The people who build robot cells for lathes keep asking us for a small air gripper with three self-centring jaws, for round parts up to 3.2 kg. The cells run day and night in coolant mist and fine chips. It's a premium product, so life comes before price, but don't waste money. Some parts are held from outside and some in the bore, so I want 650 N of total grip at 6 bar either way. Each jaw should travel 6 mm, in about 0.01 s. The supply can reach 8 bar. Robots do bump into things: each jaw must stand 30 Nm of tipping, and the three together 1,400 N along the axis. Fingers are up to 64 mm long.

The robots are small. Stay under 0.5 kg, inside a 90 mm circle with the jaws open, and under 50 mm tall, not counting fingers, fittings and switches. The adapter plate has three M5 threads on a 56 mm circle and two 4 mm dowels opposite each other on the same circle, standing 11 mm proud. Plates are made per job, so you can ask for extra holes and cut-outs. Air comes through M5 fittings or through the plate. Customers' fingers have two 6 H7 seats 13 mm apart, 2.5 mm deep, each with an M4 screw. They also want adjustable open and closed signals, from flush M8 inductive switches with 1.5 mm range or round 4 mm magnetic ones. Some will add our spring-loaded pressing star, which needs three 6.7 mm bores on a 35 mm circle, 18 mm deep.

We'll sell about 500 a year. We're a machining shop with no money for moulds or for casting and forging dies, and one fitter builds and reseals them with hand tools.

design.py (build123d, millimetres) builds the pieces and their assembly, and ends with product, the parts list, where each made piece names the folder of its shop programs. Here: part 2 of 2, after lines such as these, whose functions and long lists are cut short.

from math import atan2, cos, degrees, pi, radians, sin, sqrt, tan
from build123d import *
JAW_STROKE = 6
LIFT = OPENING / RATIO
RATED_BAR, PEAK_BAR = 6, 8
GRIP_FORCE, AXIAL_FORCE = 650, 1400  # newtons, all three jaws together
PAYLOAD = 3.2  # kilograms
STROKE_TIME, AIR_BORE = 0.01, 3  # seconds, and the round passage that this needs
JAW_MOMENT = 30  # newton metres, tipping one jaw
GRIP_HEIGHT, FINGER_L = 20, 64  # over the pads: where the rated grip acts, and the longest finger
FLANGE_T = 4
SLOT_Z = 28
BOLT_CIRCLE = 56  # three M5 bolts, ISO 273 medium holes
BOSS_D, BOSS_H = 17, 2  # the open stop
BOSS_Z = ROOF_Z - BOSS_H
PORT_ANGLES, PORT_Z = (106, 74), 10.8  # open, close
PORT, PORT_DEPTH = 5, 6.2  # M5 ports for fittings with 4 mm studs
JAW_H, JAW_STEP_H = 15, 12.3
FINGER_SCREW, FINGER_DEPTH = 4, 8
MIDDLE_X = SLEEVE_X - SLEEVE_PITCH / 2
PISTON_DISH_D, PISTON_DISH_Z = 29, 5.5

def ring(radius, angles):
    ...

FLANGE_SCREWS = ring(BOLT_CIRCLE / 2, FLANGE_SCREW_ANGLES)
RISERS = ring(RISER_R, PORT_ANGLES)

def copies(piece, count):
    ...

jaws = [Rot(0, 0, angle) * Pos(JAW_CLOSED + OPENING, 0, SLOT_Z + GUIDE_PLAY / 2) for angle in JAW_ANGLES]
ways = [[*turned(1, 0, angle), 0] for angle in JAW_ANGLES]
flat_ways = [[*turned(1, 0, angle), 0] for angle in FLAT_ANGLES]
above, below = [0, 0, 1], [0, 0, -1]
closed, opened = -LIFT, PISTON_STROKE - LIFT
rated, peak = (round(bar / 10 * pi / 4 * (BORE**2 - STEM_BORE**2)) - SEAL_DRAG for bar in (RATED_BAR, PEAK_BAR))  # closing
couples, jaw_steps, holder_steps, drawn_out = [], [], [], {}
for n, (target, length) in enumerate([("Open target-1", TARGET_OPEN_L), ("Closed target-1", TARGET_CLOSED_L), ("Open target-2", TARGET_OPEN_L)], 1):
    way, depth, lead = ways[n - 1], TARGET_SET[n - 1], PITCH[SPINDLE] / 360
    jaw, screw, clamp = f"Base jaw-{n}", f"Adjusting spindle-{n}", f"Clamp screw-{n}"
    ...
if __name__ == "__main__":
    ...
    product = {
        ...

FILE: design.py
        "tools": [{"on": "Base jaw-1", "at": [0, 0, SLOT_Z + JAW_H + GRIP_HEIGHT], "payload_kg": PAYLOAD}],
        # Flange, cover, holder and star grub screws go in with low-strength threadlocker; port and purge grub screws with thread sealant.
        "order": [
            {"put": ["Body-1"]},
            {"put": ["Stem O-ring-1"], "from": below, "travel": 22},  # folded through the bore into its groove
            *jaw_steps,
            # The jaws start drawn out; the hooks' pointed noses find them within 1 mm and pull them in while the wedge goes down
            {"put": ["Wedge-1"], "from": above, "travel": 36, "aside": drawn_out},
            {"put": ["Cover-1"], "from": above, "travel": 8},  # backs the wedge while the piston goes on
            {"put": copies("Cover screw", 3), "from": above, "travel": 12},
            {"group": "piston", "steps": [
                {"put": ["Piston-1"]},
                {"put": ["Magnet-1", "Piston pin-1"], "from": above, "travel": 8},
                {"put": ["Piston O-ring-1"], "from": below, "travel": 8}]},  # stretched over the rim
            # Sealant fills the bare pilot, holds the pin and coats the screw's bare cone seat.
            # The thread-locked screw is tightened to 7 N m with the piston held by its peg holes; it keeps the joint shut at full pressure.
            {"put": ["@piston"], "from": below, "travel": 20},
            {"put": ["Piston screw-1"], "from": below, "travel": 26},
            {"put": copies("Flange dowel", 2), "from": below, "travel": 8},
            {"group": "flange", "steps": [
                {"put": ["Flange-1"]},
                {"put": ["Gasket-1"], "from": above, "travel": 5},
                {"put": copies("Port grub screw", 2), "from": below, "travel": 6}]},
            {"put": ["@flange"], "from": below, "travel": 10},
            {"put": copies("Flange screw", len(FLANGE_SCREWS)), "from": below, "travel": 12},
            *holder_steps,
            {"put": copies("Centring sleeve", 6), "from": above, "travel": 8},
            *[{"put": [f"Star grub screw-{n}"], "from": way, "travel": 16} for n, way in enumerate(flat_ways, 1)],
            {"put": ["Purge grub screw-1"], "from": flat_ways[1], "travel": 6},
            *[{"put": [f"Port plug-{n}"], "from": [x, y, 0], "travel": 8} for n, (x, y) in enumerate(ring(1, PORT_ANGLES), 1)],
        ],
        "show": [{"move": {"piston": to}, "seconds": seconds} for to, seconds in ((opened, 0.8), (closed, 1.5), (opened, 1.5), (closed, 0.7), (opened, 0.7), (0, 0.8))],
        "carries": [{"on": copies("Base jaw", 3), "newtons": round(9.81 * PAYLOAD)}],
        "stands": False,
        "mounted": ["Body-1", "Flange-1"],
        "part_of": "handling robot",
        "spec": {
            "grams": 400,
            "size": [77, 71, 45],
            "mates": [["Flange-1", f"PCD {BOLT_CIRCLE}"], ["Body-1", f"M{PORT}"], ["Base jaw-1", f"M{FINGER_SCREW}"]],
            "work": [{"drive": "piston", "by": "fluid", "out": "jaw 1", "travel": JAW_STROKE, "newtons": GRIP_FORCE / 3, "rated": rated}],
            "loads": [{"in": "Body-1", "bar": PEAK_BAR},
                      *[{"on": jaw, "newtons": AXIAL_FORCE / 3, "way": above} for jaw in copies("Base jaw", 3)],
                      *[{"on": jaw, "newtons": round(newtons), "way": way, "at": (place * Pos(MIDDLE_X, 0, JAW_H + height)).position}
                        for jaw, way, place in zip(copies("Base jaw", 3), ways, jaws)
                        for newtons, height in ((GRIP_FORCE / 3, GRIP_HEIGHT), (1000 * JAW_MOMENT / FINGER_L, FINGER_L))]],
            "flows": [{"of": "air", "bar": PEAK_BAR, "in": [*riser, PORT_Z], "out": [0, (BOSS_D + PISTON_DISH_D) / 4, z], "bore": AIR_BORE}
                      for riser, z in zip(RISERS, (FLANGE_T + LIFT / 2, BOSS_Z))],
        },
    }
